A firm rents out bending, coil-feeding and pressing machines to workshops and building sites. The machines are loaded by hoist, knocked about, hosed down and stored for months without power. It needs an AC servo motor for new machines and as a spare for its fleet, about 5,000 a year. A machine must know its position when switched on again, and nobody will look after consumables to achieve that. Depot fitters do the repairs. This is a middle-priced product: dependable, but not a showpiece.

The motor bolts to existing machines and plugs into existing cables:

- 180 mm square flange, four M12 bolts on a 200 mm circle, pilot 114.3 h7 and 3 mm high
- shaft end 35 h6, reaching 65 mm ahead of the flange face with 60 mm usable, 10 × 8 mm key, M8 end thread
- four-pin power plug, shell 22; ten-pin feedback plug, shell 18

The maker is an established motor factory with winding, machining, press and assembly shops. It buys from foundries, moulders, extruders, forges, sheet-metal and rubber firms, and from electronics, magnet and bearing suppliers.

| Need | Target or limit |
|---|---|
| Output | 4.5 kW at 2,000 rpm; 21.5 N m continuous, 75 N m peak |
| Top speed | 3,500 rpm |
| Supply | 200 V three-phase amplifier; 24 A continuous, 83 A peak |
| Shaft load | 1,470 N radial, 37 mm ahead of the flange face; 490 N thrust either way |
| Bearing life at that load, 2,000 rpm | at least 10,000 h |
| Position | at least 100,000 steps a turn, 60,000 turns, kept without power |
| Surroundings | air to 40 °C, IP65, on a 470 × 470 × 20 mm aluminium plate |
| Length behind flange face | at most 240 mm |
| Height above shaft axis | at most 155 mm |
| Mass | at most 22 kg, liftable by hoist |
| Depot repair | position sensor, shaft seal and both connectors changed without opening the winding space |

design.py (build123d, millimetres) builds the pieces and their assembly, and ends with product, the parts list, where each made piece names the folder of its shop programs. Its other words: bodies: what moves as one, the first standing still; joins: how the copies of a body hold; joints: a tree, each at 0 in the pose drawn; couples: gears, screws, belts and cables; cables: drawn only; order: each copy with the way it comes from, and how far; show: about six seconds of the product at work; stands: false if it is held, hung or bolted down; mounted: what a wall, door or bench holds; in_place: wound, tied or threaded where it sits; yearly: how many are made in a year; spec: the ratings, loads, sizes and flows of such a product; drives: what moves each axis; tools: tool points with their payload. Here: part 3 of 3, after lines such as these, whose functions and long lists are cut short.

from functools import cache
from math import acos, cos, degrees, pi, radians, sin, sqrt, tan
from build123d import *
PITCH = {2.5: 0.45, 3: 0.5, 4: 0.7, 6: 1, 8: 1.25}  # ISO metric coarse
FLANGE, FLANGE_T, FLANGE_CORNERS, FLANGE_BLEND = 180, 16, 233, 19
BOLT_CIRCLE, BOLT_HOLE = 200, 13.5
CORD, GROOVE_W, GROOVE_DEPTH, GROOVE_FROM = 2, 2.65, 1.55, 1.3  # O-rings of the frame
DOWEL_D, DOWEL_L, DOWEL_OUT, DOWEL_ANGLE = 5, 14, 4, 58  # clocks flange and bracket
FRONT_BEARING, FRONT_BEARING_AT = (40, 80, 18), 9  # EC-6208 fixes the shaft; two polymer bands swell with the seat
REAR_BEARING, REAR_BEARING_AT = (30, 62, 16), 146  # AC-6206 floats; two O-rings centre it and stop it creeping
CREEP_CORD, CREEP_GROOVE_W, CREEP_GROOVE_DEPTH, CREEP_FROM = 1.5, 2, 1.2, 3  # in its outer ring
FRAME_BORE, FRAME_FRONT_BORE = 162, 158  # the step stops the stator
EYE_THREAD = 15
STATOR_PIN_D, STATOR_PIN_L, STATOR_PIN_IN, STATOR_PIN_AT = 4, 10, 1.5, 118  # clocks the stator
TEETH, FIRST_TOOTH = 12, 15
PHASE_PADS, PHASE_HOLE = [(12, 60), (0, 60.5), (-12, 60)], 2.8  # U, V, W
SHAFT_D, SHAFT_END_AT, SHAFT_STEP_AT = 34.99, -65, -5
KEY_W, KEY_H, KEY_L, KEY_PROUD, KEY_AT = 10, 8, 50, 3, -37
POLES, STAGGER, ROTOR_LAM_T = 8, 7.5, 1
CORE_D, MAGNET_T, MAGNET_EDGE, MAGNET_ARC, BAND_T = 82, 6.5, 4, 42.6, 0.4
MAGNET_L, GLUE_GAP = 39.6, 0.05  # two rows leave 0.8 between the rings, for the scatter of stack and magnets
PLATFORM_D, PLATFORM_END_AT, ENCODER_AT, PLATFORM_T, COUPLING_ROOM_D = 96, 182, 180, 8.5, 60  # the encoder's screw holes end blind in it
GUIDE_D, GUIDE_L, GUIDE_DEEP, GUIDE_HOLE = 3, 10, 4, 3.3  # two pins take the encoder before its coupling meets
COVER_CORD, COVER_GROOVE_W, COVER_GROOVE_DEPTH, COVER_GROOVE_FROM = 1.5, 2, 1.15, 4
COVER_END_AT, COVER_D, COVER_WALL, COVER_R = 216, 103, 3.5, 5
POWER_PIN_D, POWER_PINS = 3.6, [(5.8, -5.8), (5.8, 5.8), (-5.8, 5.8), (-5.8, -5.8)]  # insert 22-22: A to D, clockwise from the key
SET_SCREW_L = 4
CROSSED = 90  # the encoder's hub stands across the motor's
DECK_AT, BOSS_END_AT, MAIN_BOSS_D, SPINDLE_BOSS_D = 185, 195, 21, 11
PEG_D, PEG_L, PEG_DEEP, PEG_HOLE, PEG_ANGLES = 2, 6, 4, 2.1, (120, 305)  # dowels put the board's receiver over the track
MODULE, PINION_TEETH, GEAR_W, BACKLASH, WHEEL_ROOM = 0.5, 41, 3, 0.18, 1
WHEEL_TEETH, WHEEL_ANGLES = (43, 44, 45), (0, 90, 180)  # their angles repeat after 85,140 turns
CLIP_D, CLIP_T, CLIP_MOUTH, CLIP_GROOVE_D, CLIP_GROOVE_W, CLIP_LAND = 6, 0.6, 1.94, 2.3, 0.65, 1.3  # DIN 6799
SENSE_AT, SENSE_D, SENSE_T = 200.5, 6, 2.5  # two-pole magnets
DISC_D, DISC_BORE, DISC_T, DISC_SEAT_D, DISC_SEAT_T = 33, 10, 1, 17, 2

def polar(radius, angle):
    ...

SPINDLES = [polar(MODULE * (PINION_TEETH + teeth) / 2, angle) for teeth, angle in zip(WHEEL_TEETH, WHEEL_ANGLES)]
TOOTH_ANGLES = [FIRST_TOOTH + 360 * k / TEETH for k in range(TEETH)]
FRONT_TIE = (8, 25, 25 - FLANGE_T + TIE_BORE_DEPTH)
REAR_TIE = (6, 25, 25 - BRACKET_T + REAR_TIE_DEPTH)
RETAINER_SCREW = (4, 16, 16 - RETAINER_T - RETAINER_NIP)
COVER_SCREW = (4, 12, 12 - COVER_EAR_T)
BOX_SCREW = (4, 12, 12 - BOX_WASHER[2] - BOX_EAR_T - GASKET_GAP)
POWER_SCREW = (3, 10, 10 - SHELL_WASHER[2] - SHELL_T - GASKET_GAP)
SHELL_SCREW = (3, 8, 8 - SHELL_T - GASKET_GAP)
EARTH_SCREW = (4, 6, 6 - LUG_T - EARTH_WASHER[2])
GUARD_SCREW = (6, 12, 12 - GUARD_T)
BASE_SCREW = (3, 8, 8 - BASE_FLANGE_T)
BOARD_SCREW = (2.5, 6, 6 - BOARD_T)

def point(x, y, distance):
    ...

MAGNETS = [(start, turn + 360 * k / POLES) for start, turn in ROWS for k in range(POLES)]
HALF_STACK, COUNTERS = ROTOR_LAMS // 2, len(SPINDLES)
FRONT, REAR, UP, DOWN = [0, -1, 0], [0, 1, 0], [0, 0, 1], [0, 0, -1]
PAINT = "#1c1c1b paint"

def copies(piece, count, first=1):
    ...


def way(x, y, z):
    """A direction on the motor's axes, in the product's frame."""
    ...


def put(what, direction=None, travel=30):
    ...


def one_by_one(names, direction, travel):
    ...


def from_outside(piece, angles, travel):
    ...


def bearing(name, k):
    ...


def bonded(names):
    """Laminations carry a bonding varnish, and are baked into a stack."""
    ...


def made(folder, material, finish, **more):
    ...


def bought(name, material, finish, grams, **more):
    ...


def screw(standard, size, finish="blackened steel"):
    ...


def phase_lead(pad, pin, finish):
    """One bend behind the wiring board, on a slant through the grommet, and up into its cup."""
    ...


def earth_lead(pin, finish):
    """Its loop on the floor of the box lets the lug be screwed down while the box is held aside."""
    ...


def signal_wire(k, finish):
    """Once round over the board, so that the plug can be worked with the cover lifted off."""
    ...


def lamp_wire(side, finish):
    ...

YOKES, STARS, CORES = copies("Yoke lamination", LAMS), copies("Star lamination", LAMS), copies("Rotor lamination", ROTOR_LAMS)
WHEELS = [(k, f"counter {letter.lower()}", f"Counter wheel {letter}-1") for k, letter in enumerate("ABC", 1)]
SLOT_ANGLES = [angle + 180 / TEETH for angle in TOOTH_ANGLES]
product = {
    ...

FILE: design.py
    "pieces": {
        # The flange is painted black but for its machined faces
        "Front flange": made("front_flange", "aluminium A356", "aluminium", inside=PAINT),
        "Frame": made("frame", "aluminium 6063-T6", PAINT),
        "Rear bracket": made("rear_bracket", "aluminium A356", PAINT),
        "Encoder cover": made("encoder_cover", "aluminium A380", PAINT),
        "Connector box": made("connector_box", "aluminium A380", PAINT),
        "Power guard": made("power_guard", "steel DC01", "zinc steel"),
        "Box gasket": made("box_gasket", "rubber NBR", "black rubber"),
        "Power gasket": made("power_gasket", "rubber NBR", "black rubber"),
        "Signal gasket": made("signal_gasket", "rubber NBR", "black rubber"),
        "Lead grommet": made("lead_grommet", "silicone", "black rubber"),
        "Nameplate": made("nameplate", "PET", "#e4e4e6 plastic"),
        # Laminations are insulated with bonding varnish; the stator's carry alternating flux, the rotor's a steady one
        "Yoke lamination": made("yoke_lamination", "electrical steel M400-50A", "steel"),
        "Star lamination": made("star_lamination", "electrical steel M400-50A", "steel"),
        "Rotor lamination": made("rotor_lamination", "steel DC01", "steel"),
        "Bobbin": made("bobbin", "PBT-GF30 V0", "#d8c88c plastic"),
        "Bobbin cap": made("bobbin_cap", "PBT-GF30 V0", "#d8c88c plastic"),
        "Phase separator": made("phase_separator", "PPSU", "#d8c88c plastic"),
        "Coil": made("coil", "copper", "copper"),  # the wire is bought enamelled, class 200
        "Wiring board": made("wiring_board", "FR4", "green"),
        "Shaft": made("shaft", "steel C45", "steel"),
        "Balance ring": made("balance_ring", "aluminium 6061-T6", "aluminium"),
        "Bearing retainer": made("bearing_retainer", "steel DC01", "zinc steel"),
        "Coupling hub": made("coupling_hub", "stainless steel 303", "stainless steel"),
        "Coupling slider": made("coupling_slider", "PPS-GF40", "black plastic", flexible=True),  # its four fingers spring; it runs in grease
        "Encoder base": made("encoder_base", "aluminium A380", "aluminium"),
        "Encoder shaft": made("encoder_shaft", "stainless steel 303", "stainless steel"),
        "Counter spindle": made("counter_spindle", "stainless steel 303", "stainless steel"),
        # The greased gears are as hot as the bracket; glass-filled grades bear that and keep their backlash
        "Pinion": made("pinion", "PPS-GF40", "#3a3a3a plastic"),
        "Counter wheel A": made("counter_wheel_a", "PBT-GF30", "white plastic"),
        "Counter wheel B": made("counter_wheel_b", "PBT-GF30", "white plastic"),
        "Counter wheel C": made("counter_wheel_c", "PBT-GF30", "white plastic"),
        "Encoder board": made("encoder_board", "FR4", "green"),
        "Magnet": bought(f"NdFeB arc magnet N42UH, R{CORE_D / 2:g} x {MAGNET_T} x {MAGNET_L}", "NdFeB", "nickel", 55),
        "Magnet band": bought("glass-fibre banding tape, epoxy impregnated", "glass fibre", "#c9b77a plastic", 18),
        # The resin is one pour under vacuum, and also fills the slots; only its two ends are drawn
        "Front potting": bought("epoxy potting resin, class F, filled", "epoxy resin", "#8a5a1e plastic", 135),
        "Rear potting": bought("epoxy potting resin, class F, filled", "epoxy resin", "#8a5a1e plastic", 160),
        "Front bearing inner": bought("expansion-compensated ball bearing EC-6208LLB, 40 x 80 x 18", "bearing steel", "steel", 120),
        "Front bearing outer": bought("expansion-compensated ball bearing EC-6208LLB, 40 x 80 x 18", "bearing steel", "steel", 250),
        "Rear bearing inner": bought("creep-free ball bearing AC-6206LLB, 30 x 62 x 16", "bearing steel", "steel", 65),
        "Rear bearing outer": bought("creep-free ball bearing AC-6206LLB, 30 x 62 x 16", "bearing steel", "steel", 135),
        "Bearing O-ring": {"bought": f"ORING {REAR_BEARING[1] - 2 * CREEP_CORD:g}x{CREEP_CORD}", "material": "rubber NBR"},  # comes with it
        "Encoder bearing inner": bought("flanged ball bearing F688ZZ, 8 x 16 x 5", "bearing steel", "steel", 1.3),
        "Encoder bearing outer": bought("flanged ball bearing F688ZZ, 8 x 16 x 5", "bearing steel", "steel", 3.2),
        "Spindle bearing inner": bought("flanged ball bearing F683ZZ, 3 x 7 x 3", "bearing steel", "steel", 0.15),
        "Spindle bearing outer": bought("flanged ball bearing F683ZZ, 3 x 7 x 3", "bearing steel", "steel", 0.4),
        "Wave washer": bought("wave spring washer 51 x 61 x 0.6, free height 3.5", "spring steel", "blackened steel", 4.2, flexible=True),
        "Encoder wave washer": bought("wave spring washer 8.2 x 10.4 x 0.15, free height 1.15", "spring steel", "blackened steel", 0.04, flexible=True),
        "Snap ring": bought("snap ring SW 40 for shafts, 1.5 x 2.3", "spring steel", "blackened steel", 3.4, flexible=True),
        "Oil seal": bought("rotary shaft seal TC 40 x 55 x 7, FKM", "rubber FKM", "black rubber", 12),
        "Front O-ring": {"bought": f"ORING {FRAME_FRONT_BORE - 2 * CORD}x{CORD}", "material": "rubber NBR"},
        "Rear O-ring": {"bought": f"ORING {FRAME_BORE - 2 * CORD}x{CORD}", "material": "rubber NBR"},
        "Cover O-ring": {"bought": f"ORING {PLATFORM_D - 2 * COVER_CORD:g}x{COVER_CORD}", "material": "rubber NBR"},
        "Key": bought("parallel key JIS B 1301, 10 x 8 x 50, round ends", "steel C45", "#5a5552 steel", 30),
        "Eyebolt": bought("lifting eyebolt JIS B 1168 M8", "forged steel", "#6e6663 steel", 31,
                          threads=[{"male": True, "d": 8, "pitch": PITCH[8], "from": [0, 0, 0], "to": [0, 0, -EYE_THREAD]}]),
        "Power receptacle": bought("waterproof receptacle JL04V-2E22-22PE, IP67, 4 pins, 46 A 250 V", "aluminium", "#4a4846 paint", 48),
        "Signal receptacle": bought("waterproof receptacle CE05-2A18-1PD, IP67, 10 pins", "aluminium", "nickel", 30),
        "Cup sleeve": bought("heat-shrink sleeve 8 mm, 600 V", "polyolefin", "black plastic", 0.1),
        "Earth lug": bought("ring terminal M4 for 3.5 mm2", "copper", "tin", 1.5),
        "Code disc": bought(f"glass code disc {DISC_D} x {DISC_BORE} x {DISC_T}, 512 lines and an absolute track", "glass", "clear", 1.9),
        "Light receiver": bought("photo ASIC in an optical DFN 4 x 4, 17 bit, 125 C", "epoxy resin", "black plastic", 0.04),
        "Reticle": bought("chrome-on-glass reticle for that disc", "glass", "clear", 0.02),
        "Sensor magnet": {"bought": f"MAGNET {SENSE_D}x{SENSE_T}"},  # magnetised across
        "Lamp": bought("infrared LED 850 nm in a TO-46 can with collimating lens, 125 C", "steel", "nickel", 0.3),
        "Wire bush": bought("rubber grommet bush for a 5.5 hole, 3.6 bore", "rubber NBR", "black rubber", 0.1),
        "Encoder header": bought("header JST SM04B-GHS-TB", "PA6", "#efe8d0 plastic", 0.2),
        "Encoder plug": bought("plug JST GHR-04V-S", "PBT", "white plastic", 0.1),
        # Screws without a washer are set with threadlocker, which joins does not list
        "Flange screw": screw("ISO4762", FRONT_TIE),
        "Bracket screw": screw("ISO4762", REAR_TIE),
        "Cover screw": screw("ISO4762", COVER_SCREW),
        "Box screw": screw("ISO4762", BOX_SCREW),
        "Box washer": bought("serrated lock washer DIN 6798 A4.3, captive on its screw", "spring steel", "blackened steel", 0.14),
        "Power screw": screw("ISO7045", POWER_SCREW),
        "Guard screw": screw("ISO4762", GUARD_SCREW),
        "Receptacle washer": bought("serrated lock washer DIN 6798 A3.2, captive on its screw", "spring steel", "blackened steel", 0.06),
        "Retainer screw": screw("ISO7380", RETAINER_SCREW),
        "Encoder screw": screw("ISO4762", BASE_SCREW),
        "Receptacle screw": screw("ISO7045", SHELL_SCREW),
        "Earth screw": screw("ISO7045", EARTH_SCREW, "zinc steel"),
        "Earth washer": {"bought": "DIN137 M4", "finish": "zinc steel"},
        "Board screw": screw("ISO7045", BOARD_SCREW, "zinc steel"),
        "Set screw": screw("ISO4026", (3, SET_SCREW_L)),
        "Spindle clip": {"bought": f"DIN6799 {CLIP_GROOVE_D}"},
        "Dowel": {"bought": f"ISO2338 {DOWEL_D}x{DOWEL_L}"},
        "Guide pin": {"bought": f"ISO2338 {GUIDE_D}x{GUIDE_L}"},
        "Board dowel": {"bought": f"ISO2338 {PEG_D}x{PEG_L}"},
        "Stator pin": {"bought": f"ISO2338 {STATOR_PIN_D}x{STATOR_PIN_L}"},
    },
    "bodies": {
        "housing": ["Front flange-1", "Frame-1"],
        "rotor": ["Shaft-1", "Key-1", *copies("Balance ring", 2), *CORES, *copies("Magnet", len(MAGNETS)), "Magnet band-1",
                  "Front bearing inner-1", "Snap ring-1", "Rear bearing inner-1", *copies("Coupling hub", 2), *copies("Set screw", 2),
                  "Coupling slider-1",  # it also slides a few hundredths on its lugs
                  "Encoder shaft-1", "Encoder wave washer-1", "Pinion-1", "Code disc-1", *copies("Encoder bearing inner", 2)],
        **{body: [f"Counter spindle-{k}", wheel, f"Spindle clip-{k}", f"Sensor magnet-{k}", *copies("Spindle bearing inner", 2, 2 * k - 1)]
           for k, body, wheel in WHEELS},
    },
    "joins": [
        *bonded(YOKES), *bonded(STARS), *bonded(CORES),
        *[[yoke_name, "Frame-1", "press"] for yoke_name in YOKES],
        *[[STARS[k], YOKES[k], "glue"] for k in (0, -1)],
        *[[core_name, "Shaft-1", "press"] for core_name in (CORES[0], CORES[-1])],
        *[[f"Coil-{k}", other, how] for k in range(1, TEETH + 1) for other, how in (
            (f"Bobbin-{k}", "glue"), (f"Bobbin cap-{k}", "glue"), (f"Phase separator-{k}", "glue"), ("Wiring board-1", "solder"))],
        *[[name, "Front potting-1", "glue"] for name in copies("Bobbin", TEETH)],
        ["Front potting-1", "Frame-1", "glue"], ["Rear potting-1", "Frame-1", "glue"],
        *[[name, CORES[k // POLES * HALF_STACK], "glue"] for k, name in enumerate(copies("Magnet", len(MAGNETS)))],
        *[[name, "Shaft-1", "press"] for name in ("Key-1", *copies("Balance ring", 2), "Front bearing inner-1", "Rear bearing inner-1")],
        *[["Magnet band-1", name, "glue"] for name in copies("Balance ring", 2)],
        *[[name, "Frame-1", "press"] for name in (*copies("Dowel", 2), "Stator pin-1")],
        ["Oil seal-1", "Front flange-1", "press"], ["Nameplate-1", "Frame-1", "glue"], ["Lead grommet-1", "Frame-1", "press"],
        *[[name, "Power receptacle-1", "press"] for name in copies("Cup sleeve", len(POWER_PINS))],
        *[[name, "Rear bracket-1", "press"] for name in copies("Guide pin", 2)],
        *[[name, "Encoder base-1", "glue"] for name in copies("Board dowel", 2)],  # with the bearings' retaining compound
        *[[name, "Encoder shaft-1", "glue"] for name in copies("Encoder bearing inner", 2)],  # it cures under the wave washer's load
        *[[name, "Encoder base-1", "glue"] for name in (*copies("Encoder bearing outer", 2), *copies("Spindle bearing outer", 2 * COUNTERS))],
        ["Lamp-1", "Encoder base-1", "glue"],
        ["Wire bush-1", "Encoder base-1", "press"],
        ["Pinion-1", "Encoder shaft-1", "glue"], ["Code disc-1", "Encoder shaft-1", "glue"],
        *[[name, f"Counter spindle-{k}", "glue"] for k, _, wheel in WHEELS for name in (wheel, f"Sensor magnet-{k}")],
        ["Encoder header-1", "Encoder board-1", "solder"], ["Light receiver-1", "Encoder board-1", "solder"], ["Reticle-1", "Light receiver-1", "glue"],
        ["Encoder plug-1", "Encoder header-1", "press"],  # its own latch holds it
    ],
    "joints": [
        {"name": "shaft", "type": "hinge", "on": "housing", "moves": "rotor", "at": point(0, 0, FRONT_BEARING_AT), "axis": FRONT},
        *[{"name": body, "type": "hinge", "on": "housing", "moves": body, "at": point(*SPINDLES[k - 1], DECK_AT), "axis": FRONT}
          for k, body, _ in WHEELS],
    ],
    "couples": [{"follows": body, "drive": "shaft", "ratio": -PINION_TEETH / WHEEL_TEETH[k - 1], "between": [wheel, "Pinion-1"]}
                for k, body, wheel in WHEELS],
    # 72 turns a phase give 1.0 N m/A, and with the teeth saturating 77 N m at 83 A, both with the magnets at 100 C.
    # 3500 rpm is 21000 degrees a second; above 2900 the amplifier weakens the field.
    "drives": [{"joint": "shaft", "by": [STARS[0], "Magnet-1"], "rated": 21.5, "peak": 75, "speed": 21000, "brake": False}],
    "tools": [{"on": "Shaft-1", "at": point(0, 0, KEY_AT), "payload_kg": 150}],
    # Power: three-phase 200 V from the amplifier in its cabinet, 24 A rated and 83 A peak, through the power receptacle.
    #   Three 3.5 mm2 PTFE leads reach the wiring board, which chains four coils a phase and makes the star point.
    #   Pin A is U (red), B is V (white) and C is W (black).
    #   Pin D earths the frame by its own lug, spring washer and screw, on a spot left bare of paint.
    #   Serrated washers bite through the coats, and bond the box to the frame and the receptacle's shell to the box.
    #   The power guard is bonded through its screws, whose heads and threads meet bare metal.
    #   Fuses and the overload trip are in the amplifier's cabinet.
    # Signal: 5 V, 0.15 A from the amplifier and one RS-485 pair, through the signal receptacle and a keyed plug to the encoder board.
    #   The plug's pin 1 is 5 V (red), 2 is 0 V (black), 3 is data + (brown) and 4 is data - (blue).
    #   The board makes 3.3 V for its controller, light receiver, three angle sensors and temperature sensor,
    #   and feeds the lamp with 15 mA through two wires, red on its anode. Its 0 V is isolated from the frame; it stores the angle of the rotor's poles.
    #   Its chips are 125 C grades, since the bracket reaches 95 C on the rated 470 x 470 x 20 plate, and 105 C at top speed or on a small one.
    # Stop: safe torque off is in the amplifier and cuts the three phases. The motor has no brake and no fan.
    "cables": [
        phase_lead(PHASE_PADS[0], POWER_PINS[0], "red plastic"), phase_lead(PHASE_PADS[1], POWER_PINS[1], "white plastic"),
        phase_lead(PHASE_PADS[2], POWER_PINS[2], "black plastic"), earth_lead(POWER_PINS[3], "green plastic"),
        *[signal_wire(k, finish) for k, finish in enumerate(("blue plastic", "brown plastic", "black plastic", "red plastic"))],
        lamp_wire(-1, "red plastic"), lamp_wire(1, "black plastic"),
    ],

    "order": [
        {"group": "wound star", "steps": [
            put(STARS[0]), *one_by_one(STARS[1:], REAR, 5),
            *from_outside("Bobbin", TOOTH_ANGLES, 30), *from_outside("Coil", TOOTH_ANGLES, 30),
            *from_outside("Phase separator", SLOT_ANGLES, 30), *from_outside("Bobbin cap", TOOTH_ANGLES, 15)]},
        # The yoke is warmed to 150 C, which opens the teeth's sockets by 0.1
        {"group": "stator", "steps": [put(YOKES[0]), *one_by_one(YOKES[1:], REAR, 5), put("@wound star", REAR, 100)]},
        {"group": "flange", "steps": [
            put("Front flange-1"), put(bearing("Front bearing", 1), REAR, 25), put("Bearing retainer-1", REAR, 10),
            put(copies("Retainer screw", 4), REAR, 15), {"put": ["Front O-ring-1"], "in_place": "opened"}]},
        {"group": "rotor", "steps": [
            put("Shaft-1"), put("Balance ring-1", REAR, 130), *one_by_one(CORES, REAR, 125), put("Balance ring-2", REAR, 45),
            *from_outside("Magnet", [angle for _, angle in MAGNETS], 15), {"put": ["Magnet band-1"], "in_place": "wound"},
            put(bearing("Rear bearing", 1), REAR, 30), {"put": copies("Bearing O-ring", 2), "in_place": "opened"},
            # A sleeve through the seal's bore presses on the inner ring alone, and then pushes the snap ring home
            put("@flange", FRONT, 100), {"put": ["Snap ring-1"], "in_place": "opened"}]},
        {"group": "board", "steps": [
            put("Encoder board-1"), put("Encoder header-1", REAR, 10), put("Light receiver-1", FRONT, 10), put("Reticle-1", FRONT, 10)]},
        {"group": "encoder", "steps": [
            put("Encoder base-1"), put(copies("Board dowel", 2), REAR, 10),
            put(bearing("Encoder bearing", 1), FRONT, 15), put(bearing("Encoder bearing", 2), REAR, 15),
            *[put(bearing("Spindle bearing", k), FRONT if k % 2 else REAR, 15) for k in range(1, 2 * COUNTERS + 1)], put("Lamp-1", FRONT, 15),
            put("Wire bush-1", REAR, 20),
            put(["Encoder shaft-1", *copies("Counter spindle", COUNTERS)], REAR, 35), put(copies("Sensor magnet", COUNTERS), REAR, 10),
            put("Encoder wave washer-1", FRONT, 15), put("Pinion-1", FRONT, 15),
            put("Coupling hub-2", FRONT, 15), put("Set screw-2", way(*polar(1, 90 + CROSSED), 0), 50),
            put([wheel for _, _, wheel in WHEELS], FRONT, 15), *from_outside("Spindle clip", WHEEL_ANGLES, 6),
            # On the preloaded shaft the disc is nudged in its play until the track runs true to 0.003, and its glue is cured by UV light.
            # The error that is left repeats, and is measured and stored on the board.
            put("Code disc-1", REAR, 10), put("@board", REAR, 10), put(copies("Board screw", 3), REAR, 15)]},
        {"group": "box", "steps": [
            put("Power receptacle-1"), put(copies("Cup sleeve", len(POWER_PINS)), DOWN, 10),  # its four leads are soldered on the bench
            put("Power gasket-1", DOWN, 20), put("Connector box-1", DOWN, 20),
            put(copies("Receptacle washer", 4), UP, 30), put(copies("Power screw", 4), UP, 30)]},
        put("Frame-1"), put("Stator pin-1", UP, 15), put("Dowel-1", FRONT, 15), put("Dowel-2", REAR, 15), put("@stator", REAR, 135),
        # The frame stands on the mandrel, rear end up and still open, for the pour
        put("Lead grommet-1", UP, 15), {"put": ["Front potting-1", "Rear potting-1"], "in_place": "poured"}, put("Wiring board-1", REAR, 25),
        # The phase leads go down through the grommet, and are laid and soldered in full view from the open rear end
        put("Box gasket-1", UP, 10), put("Earth lug-1", UP, 10), put("Earth washer-1", UP, 10), put("Earth screw-1", UP, 15),
        put("@box", UP, 15), put(copies("Box washer", 4), UP, 45), put(copies("Box screw", 4), UP, 45),
        # The rotor goes in between centres, so that its magnets cannot pull it against the bore
        put("@rotor", FRONT, 165), put(copies("Flange screw", 4), FRONT, 40), put("Coupling hub-1", REAR, 15), put("Set screw-1", UP, 15),
        {"group": "bracket", "steps": [
            put("Rear bracket-1"), put(copies("Guide pin", 2), REAR, 15), put("Wave washer-1", FRONT, 25),
            {"put": ["Rear O-ring-1", "Cover O-ring-1"], "in_place": "opened"}]},
        put("@bracket", REAR, 35), put(copies("Bracket screw", 4), REAR, 30), put("Oil seal-1", FRONT, 75),
        put("Coupling slider-1", REAR, 20), put("@encoder", REAR, 20), put(copies("Encoder screw", 3), REAR, 35), put("Encoder plug-1", UP, 25),
        {"group": "cover", "steps": [
            put("Encoder cover-1"), put("Signal gasket-1", UP, 10), put("Signal receptacle-1", UP, 20),
            put(copies("Receptacle screw", 4), UP, 30)]},
        put("@cover", REAR, 45), put(copies("Cover screw", 4), REAR, 55),
        put("Power guard-1", UP, 60), put(copies("Guard screw", 4), UP, 60),
        put("Key-1", UP, 15), put(copies("Eyebolt", 2), UP, 20), put("Nameplate-1", UP, 10),
    ],
    "show": [{"move": {"shaft": 90}, "seconds": 0.6}, {"move": {"shaft": 180}, "seconds": 0.6}, {"move": {"shaft": -180}, "seconds": 1.3},
             {"move": {"shaft": 1440}, "seconds": 3.5, "steady": True}],
    "stands": False,
    "mounted": ["Front flange-1"],
    "spec": {"grams": 20000, "volts": 200, "watts": 4500, "ip": 65,
             "size": [FLANGE, COVER_END_AT - SHAFT_END_AT, None],
             "mates": [["Front flange-1", f"PCD {BOLT_CIRCLE}"]],
             "loads": [{"on": "Shaft-1", "newtons": 1470, "way": [0, 0, -1], "at": point(0, 0, KEY_AT)},
                       {"on": "Shaft-1", "newtons": 490, "way": REAR, "at": point(0, 0, SHAFT_END_AT)},
                       {"joint": "shaft", "newton_metres": 75}]},
}
